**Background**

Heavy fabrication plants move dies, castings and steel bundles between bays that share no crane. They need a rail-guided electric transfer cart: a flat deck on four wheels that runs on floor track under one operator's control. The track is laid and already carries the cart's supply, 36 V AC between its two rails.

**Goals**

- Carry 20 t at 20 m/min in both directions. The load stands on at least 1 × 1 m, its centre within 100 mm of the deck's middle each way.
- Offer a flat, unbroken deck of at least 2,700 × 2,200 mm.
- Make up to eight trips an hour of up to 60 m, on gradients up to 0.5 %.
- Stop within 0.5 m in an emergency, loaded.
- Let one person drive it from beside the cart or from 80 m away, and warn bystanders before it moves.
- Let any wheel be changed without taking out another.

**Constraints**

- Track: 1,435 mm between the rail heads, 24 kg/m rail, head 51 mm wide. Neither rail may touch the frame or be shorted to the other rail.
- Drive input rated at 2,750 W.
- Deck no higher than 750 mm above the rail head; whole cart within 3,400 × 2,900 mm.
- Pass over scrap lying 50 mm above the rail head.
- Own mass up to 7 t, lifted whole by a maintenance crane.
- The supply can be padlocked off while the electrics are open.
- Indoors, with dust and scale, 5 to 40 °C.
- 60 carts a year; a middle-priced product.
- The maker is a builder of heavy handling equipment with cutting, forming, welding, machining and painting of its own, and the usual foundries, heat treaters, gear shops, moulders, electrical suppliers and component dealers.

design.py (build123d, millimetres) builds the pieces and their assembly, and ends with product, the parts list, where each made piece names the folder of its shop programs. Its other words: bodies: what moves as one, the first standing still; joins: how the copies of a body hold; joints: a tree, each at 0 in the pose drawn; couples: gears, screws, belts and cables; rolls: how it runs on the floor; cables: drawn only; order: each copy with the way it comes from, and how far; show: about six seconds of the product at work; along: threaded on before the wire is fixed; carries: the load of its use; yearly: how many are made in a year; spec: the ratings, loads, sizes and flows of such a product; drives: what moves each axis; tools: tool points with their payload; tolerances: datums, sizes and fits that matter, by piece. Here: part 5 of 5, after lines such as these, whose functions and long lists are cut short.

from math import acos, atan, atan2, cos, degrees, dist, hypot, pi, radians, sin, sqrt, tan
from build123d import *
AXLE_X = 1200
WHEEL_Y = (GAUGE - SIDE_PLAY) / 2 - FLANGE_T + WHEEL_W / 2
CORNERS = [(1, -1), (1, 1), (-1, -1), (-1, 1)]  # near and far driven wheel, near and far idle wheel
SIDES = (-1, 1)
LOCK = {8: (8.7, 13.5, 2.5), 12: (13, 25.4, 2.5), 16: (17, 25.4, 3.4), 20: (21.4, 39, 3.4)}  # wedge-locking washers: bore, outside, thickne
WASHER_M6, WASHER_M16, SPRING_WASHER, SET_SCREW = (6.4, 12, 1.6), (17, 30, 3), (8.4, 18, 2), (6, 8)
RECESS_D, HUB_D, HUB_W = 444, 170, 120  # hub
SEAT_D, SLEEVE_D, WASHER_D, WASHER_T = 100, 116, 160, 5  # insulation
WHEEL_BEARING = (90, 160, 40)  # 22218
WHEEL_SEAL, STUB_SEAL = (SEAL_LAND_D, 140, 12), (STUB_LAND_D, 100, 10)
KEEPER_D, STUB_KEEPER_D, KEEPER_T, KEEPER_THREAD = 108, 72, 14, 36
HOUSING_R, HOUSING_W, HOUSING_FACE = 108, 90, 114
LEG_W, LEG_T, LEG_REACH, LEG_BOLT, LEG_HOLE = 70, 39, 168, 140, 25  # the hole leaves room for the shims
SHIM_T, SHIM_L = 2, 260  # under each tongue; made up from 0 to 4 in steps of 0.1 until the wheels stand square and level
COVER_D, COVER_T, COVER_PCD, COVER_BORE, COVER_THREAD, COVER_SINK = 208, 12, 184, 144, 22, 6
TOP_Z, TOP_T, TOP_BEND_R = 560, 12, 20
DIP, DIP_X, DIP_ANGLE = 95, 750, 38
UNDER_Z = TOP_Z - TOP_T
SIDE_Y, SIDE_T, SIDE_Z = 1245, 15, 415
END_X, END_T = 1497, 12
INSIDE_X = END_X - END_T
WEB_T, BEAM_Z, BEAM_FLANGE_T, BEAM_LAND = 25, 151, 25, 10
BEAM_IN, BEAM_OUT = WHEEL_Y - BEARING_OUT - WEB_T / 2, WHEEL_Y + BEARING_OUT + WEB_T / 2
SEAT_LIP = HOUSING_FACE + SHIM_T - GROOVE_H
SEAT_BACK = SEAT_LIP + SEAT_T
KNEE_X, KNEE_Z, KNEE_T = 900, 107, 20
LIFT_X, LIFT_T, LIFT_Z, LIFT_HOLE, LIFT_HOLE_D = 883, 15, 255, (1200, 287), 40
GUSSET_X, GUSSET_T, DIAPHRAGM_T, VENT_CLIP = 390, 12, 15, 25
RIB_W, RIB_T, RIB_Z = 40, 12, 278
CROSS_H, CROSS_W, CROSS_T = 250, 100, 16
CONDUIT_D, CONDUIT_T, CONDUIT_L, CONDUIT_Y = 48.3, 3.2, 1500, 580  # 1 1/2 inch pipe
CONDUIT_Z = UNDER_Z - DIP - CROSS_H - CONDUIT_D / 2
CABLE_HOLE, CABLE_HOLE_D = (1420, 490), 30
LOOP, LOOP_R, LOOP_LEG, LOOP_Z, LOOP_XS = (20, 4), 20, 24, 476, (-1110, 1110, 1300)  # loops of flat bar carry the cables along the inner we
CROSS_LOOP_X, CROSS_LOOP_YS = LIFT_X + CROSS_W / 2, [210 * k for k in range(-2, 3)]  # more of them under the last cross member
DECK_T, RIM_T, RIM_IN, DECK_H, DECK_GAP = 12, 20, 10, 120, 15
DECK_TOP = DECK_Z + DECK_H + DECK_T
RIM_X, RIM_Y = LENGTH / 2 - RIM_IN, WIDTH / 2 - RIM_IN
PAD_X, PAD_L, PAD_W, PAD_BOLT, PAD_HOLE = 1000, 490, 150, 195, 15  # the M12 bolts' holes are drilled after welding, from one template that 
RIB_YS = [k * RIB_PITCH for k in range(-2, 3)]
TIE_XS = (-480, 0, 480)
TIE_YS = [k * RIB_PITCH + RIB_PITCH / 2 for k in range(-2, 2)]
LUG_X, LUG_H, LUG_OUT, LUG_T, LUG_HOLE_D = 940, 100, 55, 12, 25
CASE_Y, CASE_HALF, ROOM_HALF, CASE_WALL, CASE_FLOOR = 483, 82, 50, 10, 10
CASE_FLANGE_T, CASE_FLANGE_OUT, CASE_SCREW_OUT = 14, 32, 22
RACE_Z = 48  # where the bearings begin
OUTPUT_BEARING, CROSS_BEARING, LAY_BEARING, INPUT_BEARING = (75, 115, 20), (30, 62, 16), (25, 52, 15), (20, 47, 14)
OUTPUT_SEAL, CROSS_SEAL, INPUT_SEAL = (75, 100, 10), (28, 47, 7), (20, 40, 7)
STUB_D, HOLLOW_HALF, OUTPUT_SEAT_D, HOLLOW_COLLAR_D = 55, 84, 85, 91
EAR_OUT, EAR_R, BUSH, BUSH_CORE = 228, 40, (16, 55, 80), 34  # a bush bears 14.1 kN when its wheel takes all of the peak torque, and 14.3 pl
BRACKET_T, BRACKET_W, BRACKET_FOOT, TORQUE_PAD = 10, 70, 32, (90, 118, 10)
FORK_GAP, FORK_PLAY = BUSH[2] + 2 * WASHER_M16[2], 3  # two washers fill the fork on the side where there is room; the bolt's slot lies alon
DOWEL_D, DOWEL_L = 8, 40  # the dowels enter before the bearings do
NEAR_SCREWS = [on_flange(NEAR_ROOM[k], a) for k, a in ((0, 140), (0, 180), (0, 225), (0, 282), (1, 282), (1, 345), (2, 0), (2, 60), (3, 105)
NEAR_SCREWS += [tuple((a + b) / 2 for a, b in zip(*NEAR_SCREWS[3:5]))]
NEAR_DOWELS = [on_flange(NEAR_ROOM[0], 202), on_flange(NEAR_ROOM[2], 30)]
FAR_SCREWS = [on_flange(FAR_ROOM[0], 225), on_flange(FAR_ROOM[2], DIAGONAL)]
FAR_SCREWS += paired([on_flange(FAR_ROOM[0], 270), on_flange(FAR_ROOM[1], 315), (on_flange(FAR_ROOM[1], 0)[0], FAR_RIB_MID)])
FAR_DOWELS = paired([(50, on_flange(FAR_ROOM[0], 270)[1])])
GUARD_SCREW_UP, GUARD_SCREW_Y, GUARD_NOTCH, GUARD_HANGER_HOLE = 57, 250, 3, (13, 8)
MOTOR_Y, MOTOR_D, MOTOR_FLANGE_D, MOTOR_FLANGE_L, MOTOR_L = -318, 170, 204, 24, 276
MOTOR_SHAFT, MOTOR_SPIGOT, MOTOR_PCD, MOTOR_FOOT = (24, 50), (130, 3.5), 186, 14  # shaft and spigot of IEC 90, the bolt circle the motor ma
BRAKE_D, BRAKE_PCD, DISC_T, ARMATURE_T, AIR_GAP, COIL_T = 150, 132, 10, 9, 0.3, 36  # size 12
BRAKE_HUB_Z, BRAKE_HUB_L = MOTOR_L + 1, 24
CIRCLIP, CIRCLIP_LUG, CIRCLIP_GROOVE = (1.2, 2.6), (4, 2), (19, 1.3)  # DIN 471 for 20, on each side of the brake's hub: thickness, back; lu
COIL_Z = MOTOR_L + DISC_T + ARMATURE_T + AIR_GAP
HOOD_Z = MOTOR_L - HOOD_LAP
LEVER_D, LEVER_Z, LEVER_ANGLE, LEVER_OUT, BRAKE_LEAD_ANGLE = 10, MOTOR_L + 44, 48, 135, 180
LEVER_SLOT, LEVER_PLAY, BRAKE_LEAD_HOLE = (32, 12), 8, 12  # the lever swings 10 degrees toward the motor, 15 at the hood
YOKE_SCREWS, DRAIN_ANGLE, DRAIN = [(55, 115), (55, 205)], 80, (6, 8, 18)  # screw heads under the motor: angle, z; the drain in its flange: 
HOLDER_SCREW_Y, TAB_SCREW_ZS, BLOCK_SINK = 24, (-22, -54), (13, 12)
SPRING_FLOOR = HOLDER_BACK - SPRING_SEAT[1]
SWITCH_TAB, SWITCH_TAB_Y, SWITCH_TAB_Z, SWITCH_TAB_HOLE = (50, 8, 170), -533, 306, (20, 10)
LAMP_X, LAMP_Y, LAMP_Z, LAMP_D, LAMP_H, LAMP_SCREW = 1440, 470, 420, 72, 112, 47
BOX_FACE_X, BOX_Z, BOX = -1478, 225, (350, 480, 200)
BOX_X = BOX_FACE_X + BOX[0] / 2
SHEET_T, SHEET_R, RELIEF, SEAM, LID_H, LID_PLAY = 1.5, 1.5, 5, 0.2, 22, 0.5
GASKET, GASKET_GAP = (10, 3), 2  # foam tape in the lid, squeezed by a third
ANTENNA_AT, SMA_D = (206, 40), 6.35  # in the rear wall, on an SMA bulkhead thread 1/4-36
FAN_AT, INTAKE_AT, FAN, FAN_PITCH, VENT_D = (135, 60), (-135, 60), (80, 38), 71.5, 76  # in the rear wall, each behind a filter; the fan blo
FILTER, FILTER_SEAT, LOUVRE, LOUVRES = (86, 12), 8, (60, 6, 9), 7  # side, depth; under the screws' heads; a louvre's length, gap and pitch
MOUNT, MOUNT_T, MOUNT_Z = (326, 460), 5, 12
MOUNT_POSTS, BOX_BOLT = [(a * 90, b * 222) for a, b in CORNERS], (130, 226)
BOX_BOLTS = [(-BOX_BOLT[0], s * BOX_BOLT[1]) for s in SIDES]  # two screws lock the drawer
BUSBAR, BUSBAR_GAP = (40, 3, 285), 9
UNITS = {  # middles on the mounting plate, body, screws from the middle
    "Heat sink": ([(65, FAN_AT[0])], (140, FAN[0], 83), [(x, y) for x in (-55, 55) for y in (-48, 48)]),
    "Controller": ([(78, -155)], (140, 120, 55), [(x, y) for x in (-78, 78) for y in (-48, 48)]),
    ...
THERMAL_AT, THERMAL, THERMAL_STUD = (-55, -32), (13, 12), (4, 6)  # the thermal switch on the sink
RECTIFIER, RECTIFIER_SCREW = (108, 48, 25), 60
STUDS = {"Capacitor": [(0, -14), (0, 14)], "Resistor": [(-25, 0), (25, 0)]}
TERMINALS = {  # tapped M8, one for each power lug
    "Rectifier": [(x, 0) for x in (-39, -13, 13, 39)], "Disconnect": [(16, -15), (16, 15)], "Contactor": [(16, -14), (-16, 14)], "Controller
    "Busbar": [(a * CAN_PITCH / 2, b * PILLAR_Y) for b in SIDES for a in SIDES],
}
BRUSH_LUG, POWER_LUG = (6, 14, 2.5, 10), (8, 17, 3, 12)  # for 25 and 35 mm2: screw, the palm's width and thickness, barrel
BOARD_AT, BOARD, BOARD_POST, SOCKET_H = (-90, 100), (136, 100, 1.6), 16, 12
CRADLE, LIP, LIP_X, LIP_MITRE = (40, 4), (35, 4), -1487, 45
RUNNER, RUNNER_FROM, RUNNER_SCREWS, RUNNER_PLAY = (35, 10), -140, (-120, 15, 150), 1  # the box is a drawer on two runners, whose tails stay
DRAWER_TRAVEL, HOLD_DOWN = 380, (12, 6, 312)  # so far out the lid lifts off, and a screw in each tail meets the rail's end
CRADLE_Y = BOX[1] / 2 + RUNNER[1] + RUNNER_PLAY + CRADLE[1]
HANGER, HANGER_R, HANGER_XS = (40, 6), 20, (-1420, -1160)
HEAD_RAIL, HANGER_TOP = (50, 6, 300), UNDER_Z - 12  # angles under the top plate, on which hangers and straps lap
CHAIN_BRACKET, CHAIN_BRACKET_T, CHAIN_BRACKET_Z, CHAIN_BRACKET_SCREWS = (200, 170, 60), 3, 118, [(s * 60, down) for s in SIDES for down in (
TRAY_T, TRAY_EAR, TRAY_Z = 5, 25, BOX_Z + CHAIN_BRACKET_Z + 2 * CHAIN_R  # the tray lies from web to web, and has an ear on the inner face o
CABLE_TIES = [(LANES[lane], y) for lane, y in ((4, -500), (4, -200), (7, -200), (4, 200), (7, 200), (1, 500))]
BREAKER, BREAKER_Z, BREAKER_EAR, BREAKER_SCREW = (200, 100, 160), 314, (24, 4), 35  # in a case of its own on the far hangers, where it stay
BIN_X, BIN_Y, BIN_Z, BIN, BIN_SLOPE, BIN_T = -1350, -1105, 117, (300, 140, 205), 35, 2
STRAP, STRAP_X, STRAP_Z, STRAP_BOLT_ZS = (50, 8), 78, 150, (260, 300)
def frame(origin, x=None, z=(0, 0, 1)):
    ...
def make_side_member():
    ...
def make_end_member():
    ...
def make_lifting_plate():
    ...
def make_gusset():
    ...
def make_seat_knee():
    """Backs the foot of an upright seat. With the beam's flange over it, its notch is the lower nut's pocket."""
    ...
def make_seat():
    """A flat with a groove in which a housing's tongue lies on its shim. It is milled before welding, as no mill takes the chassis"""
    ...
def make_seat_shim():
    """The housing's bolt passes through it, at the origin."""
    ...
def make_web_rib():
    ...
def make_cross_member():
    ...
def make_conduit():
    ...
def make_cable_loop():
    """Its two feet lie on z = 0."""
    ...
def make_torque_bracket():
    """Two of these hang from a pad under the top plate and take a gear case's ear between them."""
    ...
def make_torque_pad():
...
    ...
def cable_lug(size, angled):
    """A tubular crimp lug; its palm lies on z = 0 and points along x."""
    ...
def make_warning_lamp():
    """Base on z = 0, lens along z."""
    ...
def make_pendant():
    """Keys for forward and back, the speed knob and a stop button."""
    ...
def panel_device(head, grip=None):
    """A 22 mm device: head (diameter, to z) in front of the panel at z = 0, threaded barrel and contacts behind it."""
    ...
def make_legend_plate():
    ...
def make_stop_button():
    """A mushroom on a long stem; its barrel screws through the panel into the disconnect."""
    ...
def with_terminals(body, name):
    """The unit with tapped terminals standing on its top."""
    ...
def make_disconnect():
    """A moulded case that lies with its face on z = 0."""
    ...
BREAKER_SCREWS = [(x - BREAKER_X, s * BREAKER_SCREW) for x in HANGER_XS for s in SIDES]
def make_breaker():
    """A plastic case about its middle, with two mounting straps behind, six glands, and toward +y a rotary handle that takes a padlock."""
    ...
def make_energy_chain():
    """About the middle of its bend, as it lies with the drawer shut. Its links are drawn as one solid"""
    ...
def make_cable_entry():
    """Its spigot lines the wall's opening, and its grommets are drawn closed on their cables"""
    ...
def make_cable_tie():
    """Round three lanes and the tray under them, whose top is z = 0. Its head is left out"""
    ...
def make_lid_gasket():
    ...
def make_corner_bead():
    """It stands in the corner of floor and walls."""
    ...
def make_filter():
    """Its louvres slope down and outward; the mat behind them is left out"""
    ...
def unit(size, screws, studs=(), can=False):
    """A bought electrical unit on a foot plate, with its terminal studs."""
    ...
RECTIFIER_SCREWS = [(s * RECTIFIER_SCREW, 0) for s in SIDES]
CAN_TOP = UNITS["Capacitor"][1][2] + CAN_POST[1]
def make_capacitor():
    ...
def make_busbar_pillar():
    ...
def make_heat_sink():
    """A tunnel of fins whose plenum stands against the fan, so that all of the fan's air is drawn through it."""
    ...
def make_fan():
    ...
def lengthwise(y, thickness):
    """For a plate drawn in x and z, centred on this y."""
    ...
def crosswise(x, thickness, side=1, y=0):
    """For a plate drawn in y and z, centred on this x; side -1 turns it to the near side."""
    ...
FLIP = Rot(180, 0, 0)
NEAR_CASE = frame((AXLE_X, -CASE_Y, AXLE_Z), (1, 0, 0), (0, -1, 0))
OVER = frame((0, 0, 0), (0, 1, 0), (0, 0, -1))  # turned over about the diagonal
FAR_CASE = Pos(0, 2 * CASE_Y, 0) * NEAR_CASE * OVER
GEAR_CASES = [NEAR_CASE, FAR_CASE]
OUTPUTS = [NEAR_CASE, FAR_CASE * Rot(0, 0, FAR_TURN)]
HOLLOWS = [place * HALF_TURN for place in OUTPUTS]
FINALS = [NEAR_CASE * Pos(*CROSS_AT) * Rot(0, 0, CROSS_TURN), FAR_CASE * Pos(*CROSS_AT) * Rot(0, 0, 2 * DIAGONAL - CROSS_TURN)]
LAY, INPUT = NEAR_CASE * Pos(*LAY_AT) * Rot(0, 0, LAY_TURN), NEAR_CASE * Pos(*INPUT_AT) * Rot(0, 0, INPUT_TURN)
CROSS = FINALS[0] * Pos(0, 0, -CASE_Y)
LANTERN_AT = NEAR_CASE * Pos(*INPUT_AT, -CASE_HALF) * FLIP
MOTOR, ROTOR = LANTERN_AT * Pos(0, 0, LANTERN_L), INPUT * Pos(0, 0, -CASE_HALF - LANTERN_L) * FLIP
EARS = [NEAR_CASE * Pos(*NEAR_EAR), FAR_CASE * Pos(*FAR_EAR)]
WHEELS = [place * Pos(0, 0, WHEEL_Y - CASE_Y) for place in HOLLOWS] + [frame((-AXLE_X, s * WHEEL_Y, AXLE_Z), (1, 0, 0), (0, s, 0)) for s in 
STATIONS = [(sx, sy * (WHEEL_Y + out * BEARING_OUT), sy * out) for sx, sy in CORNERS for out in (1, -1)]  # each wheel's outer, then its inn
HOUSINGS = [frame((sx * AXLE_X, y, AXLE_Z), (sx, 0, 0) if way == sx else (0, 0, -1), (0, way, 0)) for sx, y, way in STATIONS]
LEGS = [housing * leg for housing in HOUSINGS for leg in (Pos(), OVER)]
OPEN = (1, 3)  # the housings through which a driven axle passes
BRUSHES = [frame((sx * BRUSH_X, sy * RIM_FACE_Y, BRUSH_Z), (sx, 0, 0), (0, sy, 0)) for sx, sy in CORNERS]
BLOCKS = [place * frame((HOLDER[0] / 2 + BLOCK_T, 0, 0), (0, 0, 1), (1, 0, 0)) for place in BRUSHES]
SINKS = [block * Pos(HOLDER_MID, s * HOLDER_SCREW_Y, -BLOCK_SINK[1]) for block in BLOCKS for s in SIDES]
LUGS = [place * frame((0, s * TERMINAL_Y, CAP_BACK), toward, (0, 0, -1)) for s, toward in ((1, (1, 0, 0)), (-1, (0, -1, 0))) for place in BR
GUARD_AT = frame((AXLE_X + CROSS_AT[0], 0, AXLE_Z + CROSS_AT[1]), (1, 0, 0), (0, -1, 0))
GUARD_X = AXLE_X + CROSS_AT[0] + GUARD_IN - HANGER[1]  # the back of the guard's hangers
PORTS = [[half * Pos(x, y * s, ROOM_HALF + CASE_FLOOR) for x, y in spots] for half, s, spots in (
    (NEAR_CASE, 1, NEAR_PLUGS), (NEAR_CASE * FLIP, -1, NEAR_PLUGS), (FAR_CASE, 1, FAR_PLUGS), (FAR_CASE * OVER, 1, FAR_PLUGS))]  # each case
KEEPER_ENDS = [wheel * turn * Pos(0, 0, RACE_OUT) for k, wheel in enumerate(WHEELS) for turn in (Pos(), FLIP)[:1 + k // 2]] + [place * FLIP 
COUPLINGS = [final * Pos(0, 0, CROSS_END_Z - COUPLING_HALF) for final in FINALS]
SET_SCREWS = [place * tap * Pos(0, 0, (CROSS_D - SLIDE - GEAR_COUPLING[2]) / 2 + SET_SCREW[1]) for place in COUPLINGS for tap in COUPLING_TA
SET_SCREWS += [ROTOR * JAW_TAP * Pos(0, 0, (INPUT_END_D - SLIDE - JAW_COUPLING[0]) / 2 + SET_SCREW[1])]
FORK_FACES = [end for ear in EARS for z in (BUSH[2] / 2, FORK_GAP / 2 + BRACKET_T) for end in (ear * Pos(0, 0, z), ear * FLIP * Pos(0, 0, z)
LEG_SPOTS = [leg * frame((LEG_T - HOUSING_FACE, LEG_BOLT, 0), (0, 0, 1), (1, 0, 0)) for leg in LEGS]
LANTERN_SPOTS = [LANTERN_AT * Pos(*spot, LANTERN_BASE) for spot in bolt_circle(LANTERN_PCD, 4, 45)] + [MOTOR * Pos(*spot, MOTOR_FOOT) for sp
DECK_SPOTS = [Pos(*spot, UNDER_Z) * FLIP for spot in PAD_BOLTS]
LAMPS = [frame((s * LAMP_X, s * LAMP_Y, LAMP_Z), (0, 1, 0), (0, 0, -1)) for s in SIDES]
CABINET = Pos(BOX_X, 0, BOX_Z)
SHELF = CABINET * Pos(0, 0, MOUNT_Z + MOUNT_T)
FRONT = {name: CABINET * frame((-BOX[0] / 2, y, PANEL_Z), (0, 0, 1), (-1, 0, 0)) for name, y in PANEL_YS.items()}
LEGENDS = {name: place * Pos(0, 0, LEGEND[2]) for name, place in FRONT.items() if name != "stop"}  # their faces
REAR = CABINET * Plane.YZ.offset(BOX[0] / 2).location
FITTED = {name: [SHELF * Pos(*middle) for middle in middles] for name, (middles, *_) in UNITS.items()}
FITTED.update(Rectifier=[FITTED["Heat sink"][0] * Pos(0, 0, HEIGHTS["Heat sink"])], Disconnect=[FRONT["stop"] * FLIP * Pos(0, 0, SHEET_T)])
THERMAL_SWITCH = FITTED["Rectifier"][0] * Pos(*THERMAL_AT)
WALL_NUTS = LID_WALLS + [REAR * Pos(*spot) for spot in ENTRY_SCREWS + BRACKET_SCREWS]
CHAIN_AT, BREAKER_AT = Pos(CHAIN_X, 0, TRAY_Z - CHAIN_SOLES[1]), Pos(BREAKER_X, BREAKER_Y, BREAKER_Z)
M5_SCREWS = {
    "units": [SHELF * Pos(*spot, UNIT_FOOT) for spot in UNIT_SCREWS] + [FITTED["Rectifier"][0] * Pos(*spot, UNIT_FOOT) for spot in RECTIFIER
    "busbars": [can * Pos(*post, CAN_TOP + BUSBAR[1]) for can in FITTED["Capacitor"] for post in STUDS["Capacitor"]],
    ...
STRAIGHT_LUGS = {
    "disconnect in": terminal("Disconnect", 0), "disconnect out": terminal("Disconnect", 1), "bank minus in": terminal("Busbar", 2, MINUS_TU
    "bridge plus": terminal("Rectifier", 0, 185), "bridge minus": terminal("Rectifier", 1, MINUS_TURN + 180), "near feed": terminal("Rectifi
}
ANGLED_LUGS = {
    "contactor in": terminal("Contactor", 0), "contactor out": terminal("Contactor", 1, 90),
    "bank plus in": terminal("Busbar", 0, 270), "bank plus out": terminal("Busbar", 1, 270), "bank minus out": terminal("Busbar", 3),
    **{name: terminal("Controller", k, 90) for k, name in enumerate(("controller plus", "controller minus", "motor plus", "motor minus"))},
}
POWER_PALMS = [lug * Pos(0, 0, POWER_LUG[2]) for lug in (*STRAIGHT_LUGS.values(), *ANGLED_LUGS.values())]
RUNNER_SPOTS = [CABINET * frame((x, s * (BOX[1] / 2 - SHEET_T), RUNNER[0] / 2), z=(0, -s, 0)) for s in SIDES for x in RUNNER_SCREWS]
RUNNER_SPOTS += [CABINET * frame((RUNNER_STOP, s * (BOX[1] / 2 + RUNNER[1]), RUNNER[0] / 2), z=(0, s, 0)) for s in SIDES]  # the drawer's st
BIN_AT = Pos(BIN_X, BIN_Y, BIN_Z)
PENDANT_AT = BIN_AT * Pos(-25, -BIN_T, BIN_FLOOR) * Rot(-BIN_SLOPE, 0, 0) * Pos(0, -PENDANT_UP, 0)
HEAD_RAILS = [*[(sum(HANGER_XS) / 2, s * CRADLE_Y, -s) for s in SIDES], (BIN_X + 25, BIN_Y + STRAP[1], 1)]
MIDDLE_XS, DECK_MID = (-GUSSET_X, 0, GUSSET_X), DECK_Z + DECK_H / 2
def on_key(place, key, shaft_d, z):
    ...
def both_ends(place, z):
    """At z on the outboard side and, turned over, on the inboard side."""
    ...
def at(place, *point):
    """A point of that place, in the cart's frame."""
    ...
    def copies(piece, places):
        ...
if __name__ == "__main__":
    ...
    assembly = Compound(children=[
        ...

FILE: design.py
        *copies(make_cross_member(), [frame((x - CROSS_W / 2, 0, UNDER_Z - DIP - CROSS_H / 2), (0, 0, 1), (0, 1, 0)) for x in MIDDLE_XS]
                + [frame((s * LIFT_X, 0, UNDER_Z - CROSS_H / 2), (0, 0, 1), (0, s, 0)) for s in SIDES]),  # Cross member
        *copies(make_gusset(), [crosswise(sx * GUSSET_X, GUSSET_T, sy) for sx, sy in CORNERS]),  # Gusset
        *copies(make_lifting_plate(), [crosswise(sx * (LIFT_X + LIFT_T / 2), LIFT_T, sy) for sx, sy in CORNERS]),  # Lifting plate
        *copies(make_side_member(), [lengthwise(s * (SIDE_Y - SIDE_T / 2), SIDE_T) for s in SIDES]),  # Side member
        *copies(make_end_member(), [crosswise(s * (END_X - END_T / 2), END_T) for s in SIDES]),  # End member
        *copies(make_seat(), [leg * frame((-SEAT_LIP, -SEAT_LIP, 0), (0, 1, 0), (1, 0, 0)) for leg in LEGS]),  # Seat
        *copies(make_seat_shim(), [leg * frame((-HOUSING_FACE - SHIM_T, LEG_BOLT, 0), (0, 1, 0), (1, 0, 0)) for leg in LEGS]),  # Seat shim
        *copies(make_seat_knee(), [frame((0, y + sx * KNEE_T / 2, 0), (sx, 0, 0), (0, -sx, 0)) for sx, y, _ in STATIONS]),  # Seat knee
        *copies(make_web_rib(), [frame((sx * (AXLE_X - SEAT_BACK), sy * (BEAM_OUT + RIB_W / 2), RIB_Z), (0, 1, 0), (-sx, 0, 0)) for sx, sy in CORNERS]),  # Web rib
        *copies(make_conduit(), [frame((0, s * CONDUIT_Y, CONDUIT_Z), z=(1, 0, 0)) for s in SIDES]),  # Conduit
        *copies(round_part(-15, [(CONDUIT_D - 2 * CONDUIT_T, 0), (CONDUIT_D - 2, 4)], 35), [frame((sx * CONDUIT_L / 2, sy * CONDUIT_Y, CONDUIT_Z), z=(sx, 0, 0)) for sy in SIDES for sx in SIDES]),  # Conduit bush
        *copies(make_cable_loop(), [frame((x, s * BEAM_IN, LOOP_Z), (0, 0, 1), (0, -s, 0)) for s in SIDES for x in LOOP_XS]
                + [Pos(CROSS_LOOP_X, y, UNDER_Z - CROSS_H) * FLIP for y in CROSS_LOOP_YS]),  # Cable loop
        Pos(0, 0, TRAY_Z - TRAY_T) * make_cable_tray(),  # Cable tray-1
        *copies(make_cable_tie(), [Pos(*spot, TRAY_Z) for spot in CABLE_TIES]),  # Cable tie
        *copies(make_torque_pad(), [Pos(*at(ear, 0, 0, 0)[:2], UNDER_Z - TORQUE_PAD[2]) for ear in EARS]),  # Torque pad
        *copies(make_torque_bracket(), [Pos(ear.position) * Rot(0, 0, turn) * lengthwise(s * (FORK_GAP + BRACKET_T) / 2, BRACKET_T) for ear, turn in zip(EARS, (180, 0)) for s in SIDES]),  # Torque bracket
        *copies(make_lamp_bracket(), [frame((s * INSIDE_X, s * LAMP_Y, LAMP_Z), (-s, 0, 0), (0, s, 0)) for s in SIDES]),  # Lamp bracket
        frame((INSIDE_X - SWITCH_TAB[1] / 2, SWITCH_TAB_Y, SWITCH_TAB_Z), (0, 1, 0)) * make_switch_tab(),  # Switch tab-1
        *copies(make_hanger(), [Pos(x, 0, HANGER_TOP - HANGER_L) * lengthwise(-CRADLE_Y - HANGER[1] / 2, HANGER[1]) for x in HANGER_XS]),  # Hanger
        *copies(make_breaker_hanger(), [Pos(x, 0, HANGER_TOP - HANGER_L) * lengthwise(CRADLE_Y + HANGER[1] / 2, HANGER[1]) for x in HANGER_XS]),  # Breaker hanger
        *copies(make_head_rail(), [frame((x, y, UNDER_Z), (0, 0, -1), (s, 0, 0)) for x, y, s in HEAD_RAILS]
                + [frame((GUARD_X, s * GUARD_SCREW_Y, UNDER_Z), (0, 0, -1), (0, 1, 0)) for s in SIDES]),  # Head rail
        *copies(make_guard_hanger(), [frame((GUARD_X + HANGER[1] / 2, s * GUARD_SCREW_Y, HANGER_TOP - GUARD_HANGER_L), (0, 1, 0)) for s in SIDES]),  # Guard hanger
        *copies(make_cradle_rail(), [frame((BOX_X, s * CRADLE_Y, BOX_Z - CRADLE[1]), (0, -s, 0), (-s, 0, 0)) for s in SIDES]),  # Cradle rail
        frame((LIP_X, 0, BOX_Z - CRADLE[1]), (1, 0, 0), (0, 1, 0)) * make_cradle_lip(),  # Cradle lip-1
        *copies(make_hold_down_strip(), [frame((BOX_X + BOX[0] / 2, s * (CRADLE_Y - HOLD_DOWN[0] / 2), BOX_Z + CRADLE[0] - CRADLE[1] + HOLD_DOWN[1] / 2), (0, 1, 0), (-1, 0, 0)) for s in SIDES]),  # Hold-down strip
        *copies(make_strap(), [Pos(BIN_X + s * STRAP_X, BIN_Y + STRAP[1] / 2, STRAP_Z) for s in SIDES]),  # Strap
        *copies(make_deck_pad(), [Pos(sx * PAD_X, sy * WHEEL_Y, TOP_Z) for sx, sy in CORNERS]),  # Deck pad
        *copies(make_deck_pin(), [Pos(PAD_X, y, TOP_Z) for y in BEAM_PINS]),  # Deck pin
        *copies(round_part(-WEB_T - 2, [(CABLE_HOLE_D, 0), (CABLE_HOLE_D + 10, 3)], 10), [frame((-CABLE_HOLE[0], -y, CABLE_HOLE[1]), z=(0, s, 0)) for y, s in ((BEAM_IN, 1), (BEAM_OUT, -1))]),  # Grommet

        Pos(0, 0, DECK_TOP - DECK_T) * make_deck_plate(),  # Deck plate-1
        *copies(make_side_rim(), [frame((-RIM_X, s * (RIM_Y - RIM_T / 2), DECK_MID), (0, 0, 1), (1, 0, 0)) for s in SIDES]),  # Side rim
        *copies(make_end_rim(), [frame((s * (RIM_X - RIM_T / 2), -BEAM_L / 2, DECK_MID), (0, 0, 1), (0, 1, 0)) for s in SIDES]),  # End rim
        *copies(make_deck_beam(), [frame((s * PAD_X, 0, DECK_MID), (1, 0, 0), (0, -1, 0)) for s in SIDES]),  # Deck beam
        *copies(make_middle_rib(), [frame((0, y, DECK_MID), (0, 1, 0), (1, 0, 0)) for y in RIB_YS]),  # Middle rib
        *copies(make_end_rib(), [frame((s * (RIM_X - RIM_T - END_RIB_L / 2), y, DECK_MID), (0, 1, 0), (1, 0, 0)) for s in SIDES for y in RIB_YS]),  # End rib
        *copies(make_rib_tie(), [frame((x, y, DECK_MID), (1, 0, 0), (0, 1, 0)) for y in TIE_YS for x in TIE_XS]),  # Rib tie
        *copies(make_rim_tie(), [frame((x, s * (BEAM_L - EDGE_TIE_L) / 2, DECK_MID), (1, 0, 0), (0, 1, 0)) for s in SIDES for x in TIE_XS]),  # Rim tie
        *copies(make_deck_lug(), [Pos(0, 0, DECK_MID + 5) * crosswise(sx * LUG_X, LUG_T, sy, sy * RIM_Y) for sx, sy in CORNERS]),  # Deck lug
        *copies(flat_ring(*LOCK[12]), DECK_SPOTS),  # Deck washer
        *copies(hex_bolt(12, 45), [spot * Pos(0, 0, LOCK[12][2]) for spot in DECK_SPOTS]),  # Deck bolt

        *copies(make_wheel(), WHEELS),  # Wheel
        *copies(make_driven_axle(), WHEELS[:2]),  # Driven axle
        *copies(make_idle_axle(), WHEELS[2:]),  # Idle axle
        *copies(make_insulating_sleeve(), WHEELS),  # Insulating sleeve
        *copies(make_insulating_key(), [on_key(wheel, "wheel", SEAT_D, 0) for wheel in WHEELS]),  # Insulating key
        *copies(make_insulating_washer(), [end for wheel in WHEELS for end in both_ends(wheel, HUB_W / 2)]),  # Insulating washer
        *copies(make_axle_spacer(), WHEELS),  # Axle spacer
        *copies(make_corner_housing(), HOUSINGS),  # Corner housing
        *copies(lip_seal(WHEEL_SEAL), [housing * FLIP * Pos(0, 0, HOUSING_W / 2 - 1 - WHEEL_SEAL[2]) for housing in HOUSINGS]),  # Housing seal
        *copies(race(WHEEL_BEARING, True), [end for wheel in WHEELS for end in both_ends(wheel, RACE_IN)]),  # Wheel bearing inner
        *copies(race(WHEEL_BEARING, False), [end for wheel in WHEELS for end in both_ends(wheel, RACE_IN)]),  # Wheel bearing outer
        *copies(make_locating_ring(), [housing * Pos(0, 0, z) for housing in HOUSINGS[1::2] for z in (HOUSING_SHOULDER, WHEEL_BEARING[2] / 2)]),  # Locating ring
        *copies(make_axle_nut(), [wheel * FLIP * Pos(0, 0, RACE_OUT) for wheel in WHEELS[:2]]),  # Axle nut
        *copies(make_keeper(), KEEPER_ENDS[:-2]),  # Keeper
        *copies(make_stub_keeper(), KEEPER_ENDS[-2:]),  # Stub keeper
        *copies(flat_ring(*LOCK[16]), [end * Pos(0, 0, KEEPER_T) for end in KEEPER_ENDS]),  # Keeper washer
        *copies(hex_bolt(16, 45), [end * Pos(0, 0, KEEPER_T + LOCK[16][2]) for end in KEEPER_ENDS]),  # Keeper bolt
        *copies(make_blind_cover(), [housing * Pos(0, 0, HOUSING_W / 2) for k, housing in enumerate(HOUSINGS) if k not in OPEN]),  # Blind cover
        *copies(make_open_cover(), [HOUSINGS[k] * Pos(0, 0, HOUSING_W / 2) for k in OPEN]),  # Open cover
        *copies(lip_seal(STUB_SEAL), [HOUSINGS[k] * Pos(0, 0, HOUSING_W / 2 + COVER_T - STUB_SEAL[2]) for k in OPEN]),  # Cover seal
        *copies(hex_bolt(10, 30), [housing * Pos(*spot, HOUSING_W / 2 + COVER_T) for housing in HOUSINGS for spot in COVER_BOLTS]),  # Cover bolt
        *copies(round_part(-6, [(8, 0), (11, 5), (4.5, 9), (6.5, 13)]), [housing * NIPPLE_AT for housing in HOUSINGS]),  # Grease nipple
        *copies(flat_ring(*LOCK[20]), LEG_SPOTS),  # Housing washer
        *copies(hex_bolt(20, 90), [spot * Pos(0, 0, LOCK[20][2]) for spot in LEG_SPOTS]),  # Housing bolt
        *copies(nut(20), [leg * frame((-SEAT_BACK, LEG_BOLT, 0), (0, 0, 1), (-1, 0, 0)) for leg in LEGS]),  # Housing nut

        NEAR_CASE * make_reducer_case(),  # Reducer case-1
        NEAR_CASE * make_reducer_cover(),  # Reducer cover-1
        *copies(make_final_case(), [FAR_CASE, FAR_CASE * OVER]),  # Final case
        *copies(make_hollow_shaft(), HOLLOWS),  # Hollow shaft
        *copies(make_output_gear(), OUTPUTS),  # Output gear
        *copies(make_output_ring(), OUTPUTS),  # Output ring
        *copies(make_final_pinion(), FINALS),  # Final pinion
        FINALS[0] * make_cross_gear(),  # Cross gear-1
        FINALS[0] * make_cross_ring(),  # Cross ring-1
        LAY * make_lay_pinion(),  # Lay pinion-1
        LAY * make_lay_gear(),  # Lay gear-1
        LAY * make_lay_sleeve(),  # Lay sleeve-1
        LAY * Pos(0, 0, -RACE_Z) * make_lay_ring(),  # Lay ring-1
        INPUT * make_input_pinion(),  # Input pinion-1
        CROSS * make_cross_shaft(),  # Cross shaft-1
        *copies(make_gear_coupling(), COUPLINGS),  # Gear coupling
        *copies(make_set_screw(), SET_SCREWS),  # Set screw
        *copies(parallel_key("output"), [on_key(place, "output", STUB_D, 0) for place in HOLLOWS]),  # Output key
        *copies(parallel_key("output gear"), [on_key(place, *OUTPUT_SEAT) for place in OUTPUTS]),  # Output gear key
        on_key(FINALS[0], *FINAL_SEATS[0]) * parallel_key("cross gear"),  # Cross gear key-1
        on_key(LAY, *LAY_SEATS[0]) * parallel_key("lay gear"),  # Lay gear key-1
        on_key(INPUT, *INPUT_SEATS[0]) * parallel_key("input"),  # Input key-1
        *copies(parallel_key("coupling"), [on_key(final, *FINAL_SEATS[1]) for final in FINALS] + [on_key(CROSS, *seat) for seat in CROSS_SEATS]),  # Coupling key
        on_key(ROTOR, "motor", MOTOR_SHAFT[0], MOTOR_KEY_Z) * parallel_key("motor"),  # Motor key-1
        *copies(race(OUTPUT_BEARING, True), [end for place in OUTPUTS for end in both_ends(place, RACE_Z)]),  # Output bearing inner
        *copies(race(OUTPUT_BEARING, False), [end for place in OUTPUTS for end in both_ends(place, RACE_Z)]),  # Output bearing outer

        *copies(race(CROSS_BEARING, True), [end for place in FINALS for end in both_ends(place, RACE_Z)]),  # Cross bearing inner
        *copies(race(CROSS_BEARING, False), [end for place in FINALS for end in both_ends(place, RACE_Z)]),  # Cross bearing outer
        *copies(race(LAY_BEARING, True), both_ends(LAY, RACE_Z)),  # Lay bearing inner
        *copies(race(LAY_BEARING, False), both_ends(LAY, RACE_Z)),  # Lay bearing outer
        *copies(race(INPUT_BEARING, True), both_ends(INPUT, RACE_Z)),  # Input bearing inner
        *copies(race(INPUT_BEARING, False), both_ends(INPUT, RACE_Z)),  # Input bearing outer
        *copies(lip_seal(OUTPUT_SEAL), [end for case in GEAR_CASES for end in both_ends(case, CASE_HALF - 1 - OUTPUT_SEAL[2])]),  # Output seal
        *copies(lip_seal(CROSS_SEAL), [both_ends(final, CASE_HALF - 1 - CROSS_SEAL[2])[1] for final in FINALS]),  # Cross seal
        both_ends(INPUT, CASE_HALF - 5 - INPUT_SEAL[2])[1] * lip_seal(INPUT_SEAL),  # Input seal-1
        *copies(end_cap(CROSS_SEAL), [final * Pos(0, 0, CASE_HALF - 1 - CROSS_SEAL[2]) for final in FINALS]),  # Large cap
        *copies(end_cap(INPUT_SEAL), [*both_ends(LAY, CASE_HALF - 1 - INPUT_SEAL[2]), INPUT * Pos(0, 0, CASE_HALF - 1 - INPUT_SEAL[2])]),  # Small cap
        *copies(round_part(0, [(DOWEL_D, DOWEL_L)], edge=0.8), [case * Pos(*spot, CASE_FLANGE_T - DOWEL_L) for case, spots in zip(GEAR_CASES, (NEAR_DOWELS, FAR_DOWELS)) for spot in spots]),  # Case dowel
        *copies(cap_screw(8, 40), [case * Pos(*spot, CASE_FLANGE_T) for case, spots in zip(GEAR_CASES, (NEAR_SCREWS, FAR_SCREWS)) for spot in spots]),  # Case screw
        *copies(lock_nut(8), [case * Pos(*spot, -CASE_FLANGE_T) * FLIP for case, spots in zip(GEAR_CASES, (NEAR_SCREWS, FAR_SCREWS)) for spot in spots]),  # Case nut
        *copies(make_oil_plug(), [port for k, half in enumerate(PORTS) for port in half[:3 - k % 2]]),  # Oil plug
        *copies(make_breather(), [half[2] for half in PORTS[1::2]]),  # Breather
        *copies(round_part(-BUSH[2] / 2, [(BUSH_CORE, 3 - BUSH[2] / 2), (BUSH[1], BUSH[2] / 2 - 3), (BUSH_CORE, BUSH[2] / 2)], BUSH[0] + 0.2), EARS),  # Torque bush
        *copies(flat_ring(*WASHER_M16), FORK_FACES),  # Torque washer
        *copies(hex_bolt(16, 140), [face * Pos(0, 0, WASHER_M16[2]) for face in FORK_FACES[3::4]]),  # Torque bolt
        *copies(lock_nut(16), [face * Pos(0, 0, WASHER_M16[2]) for face in FORK_FACES[2::4]]),  # Torque nut
        GUARD_AT * make_guard_back(),  # Guard back-1
        GUARD_AT * make_guard_front(),  # Guard front-1
        *copies(round_part(-0.9, [(CLINCH[6][0], 0), CLINCH[6][1:]], 6, 0), [GUARD_AT * spot * FLIP * Pos(0, 0, HANGER[1] + 2 * SHEET_T) for spot in GUARD_SCREWS]),  # Guard nut
        *copies(cap_screw(6, 16), [GUARD_AT * spot for spot in GUARD_SCREWS]),  # Guard screw

        LANTERN_AT * make_lantern(),  # Lantern-1
        *copies(flat_ring(*LOCK[8]), LANTERN_SPOTS),  # Lantern washer
        *copies(cap_screw(8, 30), [spot * Pos(0, 0, LOCK[8][2]) for spot in LANTERN_SPOTS]),  # Lantern screw
        ROTOR * make_jaw_coupling(),  # Jaw coupling-1
        MOTOR * make_motor_flange(),  # Motor flange-1
        MOTOR * DRAIN_AT * round_part(-DRAIN[1], [(DRAIN[0], 0), (DRAIN[0] + 3, DRAIN[2])]),  # Motor drain-1
        MOTOR * make_motor_stator(),  # Motor stator-1
        ROTOR * make_motor_armature(),  # Motor armature-1
        ROTOR * Pos(0, 0, FRONT_RACE_Z) * race(LAY_BEARING, True),  # Motor front bearing inner-1
        ROTOR * Pos(0, 0, FRONT_RACE_Z) * race(LAY_BEARING, False),  # Motor front bearing outer-1
        ROTOR * Pos(0, 0, TAIL_RACE_Z) * race(INPUT_BEARING, True),  # Motor tail bearing inner-1
        ROTOR * Pos(0, 0, TAIL_RACE_Z) * race(INPUT_BEARING, False),  # Motor tail bearing outer-1
        on_key(ROTOR, "brake", INPUT_BEARING[0], BRAKE_KEY_Z) * parallel_key("brake"),  # Brake key-1
        ROTOR * Pos(0, 0, BRAKE_HUB_Z) * make_brake_hub(),  # Brake hub-1
        *copies(make_circlip(), [ROTOR * Pos(0, 0, z) for z in (BRAKE_HUB_Z - CIRCLIP[0], BRAKE_HUB_Z + BRAKE_HUB_L)]),  # Circlip
        ROTOR * Pos(0, 0, MOTOR_L) * make_brake_disc(),  # Brake disc-1
        MOTOR * Pos(0, 0, MOTOR_L + DISC_T) * make_brake_plate(),  # Brake plate-1
        MOTOR * Pos(0, 0, COIL_Z) * make_brake_coil(),  # Brake coil-1
        *copies(cap_screw(6, 60), [MOTOR * Pos(*spot, COIL_Z + COIL_T - BRAKE_SINK) for spot in BRAKE_SCREWS]),  # Brake screw
        MOTOR * Pos(0, 0, HOOD_Z) * make_brake_hood(),  # Brake hood-1
        MOTOR * radial(MOTOR_D / 2, BRAKE_LEAD_ANGLE, LEVER_Z) * round_part(-4, [(BRAKE_LEAD_HOLE, 0), (BRAKE_LEAD_HOLE + 4, 2)], 6),  # Hood grommet-1
        MOTOR * radial(BRAKE_D / 2, LEVER_ANGLE, LEVER_Z) * round_part(-15, [(LEVER_D, LEVER_OUT - BRAKE_D / 2)], edge=1),  # Release lever-1

        *copies(make_brush_holder(), BRUSHES),  # Brush holder
        *copies(make_brush_cap(), BRUSHES),  # Brush cap
        *copies(make_brush_block(), BLOCKS),  # Brush block
        *copies(make_brush_spring(), [place * Pos(0, 0, SPRING_FLOOR) for place in BRUSHES]),  # Brush spring
        *copies(make_carbon_brush(), BRUSHES),  # Carbon brush
        *copies(flat_ring(*WASHER_M6), SINKS),  # Holder washer
        *copies(cap_screw(6, 20), [sink * Pos(0, 0, WASHER_M6[2]) for sink in SINKS]),  # Holder screw
        *copies(cap_screw(6, 25), [block * Pos(x, 0, END_T) for block in BLOCKS for x in TAB_SCREW_ZS]),  # Tab screw
        *copies(cable_lug(BRUSH_LUG, True), LUGS),  # Cable lug
        *copies(flat_ring(*WASHER_M6), [lug * Pos(0, 0, BRUSH_LUG[2]) for lug in LUGS]),  # Terminal washer
        *copies(cap_screw(6, 25), [lug * Pos(0, 0, BRUSH_LUG[2] + WASHER_M6[2]) for lug in LUGS]),  # Terminal screw
        *copies(make_warning_lamp(), LAMPS),  # Warning lamp

        CABINET * make_control_box(),  # Control box-1
        CABINET * Pos(0, 0, LID_TOP) * FLIP * make_box_lid(),  # Box lid-1
        CABINET * Pos(0, 0, LID_TOP - SHEET_T - GASKET[1]) * make_lid_gasket(),  # Lid gasket-1
        *copies(make_corner_bead(), [CABINET * frame((a * (BOX[0] / 2 - SHEET_T), b * (BOX[1] / 2 - SHEET_T), SHEET_T), (-a, 0, 0) if a == b else (0, -b, 0)) for a, b in CORNERS]),  # Corner bead
        *copies(make_runner(), [CABINET * frame((x, s * (BOX[1] + RUNNER[1]) / 2, RUNNER[0] / 2), (0, 0, 1), (-s, 0, 0)) for s, x in zip(SIDES, (RUNNER_FROM, RUNNER_FROM + RUNNER_L))]),  # Runner
        *copies(cap_screw(6, 10), RUNNER_SPOTS),  # Runner screw
        *copies(round_part(-0.9, [(CLINCH[6][0], 0), CLINCH[6][1:]], 6, 0), [CABINET * Pos(*spot, SHEET_T) for spot in BOX_BOLTS]),  # Floor nut
        *copies(round_part(-0.9, [(CLINCH[5][0], 0), CLINCH[5][1:]], 5, 0), [wall * FLIP * Pos(0, 0, SHEET_T) for wall in WALL_NUTS]),  # Wall nut
        *copies(flat_ring(6, STANDOFF_D[6], MOUNT_Z), [CABINET * Pos(*spot) for spot in MOUNT_POSTS]),  # Plate post
        CABINET * Pos(0, 0, MOUNT_Z) * make_mounting_plate(),  # Mounting plate-1
        *copies(cap_screw(6, 12), [SHELF * Pos(*spot) for spot in MOUNT_POSTS] + [CABINET * Pos(*spot, -CRADLE[1]) * FLIP for spot in BOX_BOLTS]),  # Screw M6
        BREAKER_AT * make_breaker(),  # Breaker-1
        *copies(cap_screw(6, 10), [BREAKER_AT * frame((x, BREAKER_EAR[1] - BREAKER[1] / 2, z), z=(0, 1, 0)) for x, z in BREAKER_SCREWS]),  # Breaker screw
        FITTED["Heat sink"][0] * make_heat_sink(),  # Heat sink-1
        THERMAL_SWITCH * round_part(-THERMAL_STUD[1], [(THERMAL_STUD[0], 0), THERMAL]),  # Thermal switch-1
        FITTED["Rectifier"][0] * with_terminals(unit(RECTIFIER, RECTIFIER_SCREWS), "Rectifier"),  # Rectifier-1
        FITTED["Disconnect"][0] * make_disconnect(),  # Disconnect-1
        FITTED["Contactor"][0] * with_terminals(unit(*UNITS["Contactor"][1:]), "Contactor"),  # Contactor-1
        *copies(unit(*UNITS["Resistor"][1:], STUDS["Resistor"]), FITTED["Resistor"]),  # Resistor
        *copies(make_capacitor(), FITTED["Capacitor"]),  # Capacitor
        *copies(make_busbar_pillar(), [SHELF * Pos(*spot) for spot in TERMINALS["Busbar"]]),  # Busbar pillar
        *copies(make_busbar(), [SHELF * frame((-BUSBAR[2] / 2, s * BUSBAR_Y, CAN_TOP + BUSBAR[1] / 2), (0, s, 0), (1, 0, 0)) for s in SIDES]),  # Busbar
        FITTED["Controller"][0] * with_terminals(unit(*UNITS["Controller"][1:]), "Controller"),  # Controller-1
        *copies(cable_lug(POWER_LUG, False), STRAIGHT_LUGS.values()),  # Straight lug
        *copies(cable_lug(POWER_LUG, True), ANGLED_LUGS.values()),  # Angled lug
        *copies(flat_ring(*SPRING_WASHER), POWER_PALMS),  # Power washer
        *copies(hex_bolt(8, 16), [palm * Pos(0, 0, SPRING_WASHER[2]) for palm in POWER_PALMS]),  # Power screw
        FITTED["Receiver"][0] * unit(*UNITS["Receiver"][1:]),  # Receiver-1
        FITTED["Converter"][0] * unit(*UNITS["Converter"][1:]),  # Converter-1
        *copies(cap_screw(5, 10), [place for places in M5_SCREWS.values() for place in places]),  # Screw M5
        *copies(cap_screw(5, 12), [lamp * Pos(s * LAMP_SCREW, 0, 6) for lamp in LAMPS for s in SIDES]),  # Lamp screw
        *copies(flat_ring(3, STANDOFF_D[3], BOARD_POST), [CABINET * Pos(*spot, MOUNT_Z) for spot in BOARD_POSTS]),  # Board post
        CABINET * Pos(*BOARD_AT, MOUNT_Z + BOARD_POST) * make_relay_board(),  # Relay board-1
        *copies(cap_screw(3, 6), [CABINET * Pos(*spot, MOUNT_Z + BOARD_POST + BOARD[2]) for spot in BOARD_POSTS]),  # Board screw
        REAR * Pos(*FAN_AT, -SHEET_T - FAN[1]) * make_fan(),  # Fan-1
        *copies(make_filter(), [REAR * Pos(*spot) for spot in (FAN_AT, INTAKE_AT)]),  # Filter
        *copies(cap_screw(4, 16), [REAR * Pos(*spot, FILTER_SEAT) for spot in FAN_SCREWS + INTAKE_SCREWS]),  # Filter screw
        *copies(round_part(-0.9, [(CLINCH[4][0], 0), CLINCH[4][1:]], 4, 0), [REAR * Pos(*spot, -SHEET_T) * FLIP for spot in INTAKE_SCREWS]),  # Filter nut
        *copies(make_legend_plate(), [FRONT[name] for name in LEGENDS]),  # Legend plate
        LEGENDS["lamp"] * panel_device([(30, 6), (26, 16)]),  # Pilot lamp-1
        LEGENDS["key"] * panel_device([(30, 6), (24, 14)], (22, 4, 20)),  # Key switch-1
        LEGENDS["reset"] * panel_device([(30, 10), (23, 16)]),  # Reset button-1
        FRONT["stop"] * make_stop_button(),  # Stop button-1
        *copies(hexagon(28, 6, 22), [FRONT[name] * FLIP * Pos(0, 0, SHEET_T) for name in LEGENDS]),  # Panel nut
        REAR * make_cable_entry(),  # Cable entry-1
        CABINET * Pos(BOX[0] / 2, 0, CHAIN_BRACKET_Z) * make_chain_bracket(),  # Chain bracket-1
        CHAIN_AT * make_energy_chain(),  # Energy chain-1
        REAR * Pos(*ANTENNA_AT) * round_part(-8, [(SMA_D, 0), (9, 8), (10, 50)]),  # Antenna-1
        REAR * Pos(*ANTENNA_AT, -SHEET_T) * FLIP * hexagon(8, 3, SMA_D),  # Antenna nut-1

        BIN_AT * make_pendant_box(),  # Pendant box-1
        *copies(make_pendant_box_end(), [BIN_AT * crosswise(s * (BIN[0] - BIN_T) / 2, BIN_T) for s in SIDES]),  # Pendant box end
        *copies(hex_bolt(8, 25), [BIN_AT * frame((x, -BIN_T, z), z=(0, -1, 0)) for x, z in BIN_BOLTS]),  # Strap bolt
        *copies(lock_nut(8), [BIN_AT * frame((x, STRAP[1], z), z=(0, 1, 0)) for x, z in BIN_BOLTS]),  # Strap nut
        PENDANT_AT * make_pendant(),  # Pendant-1
    ])
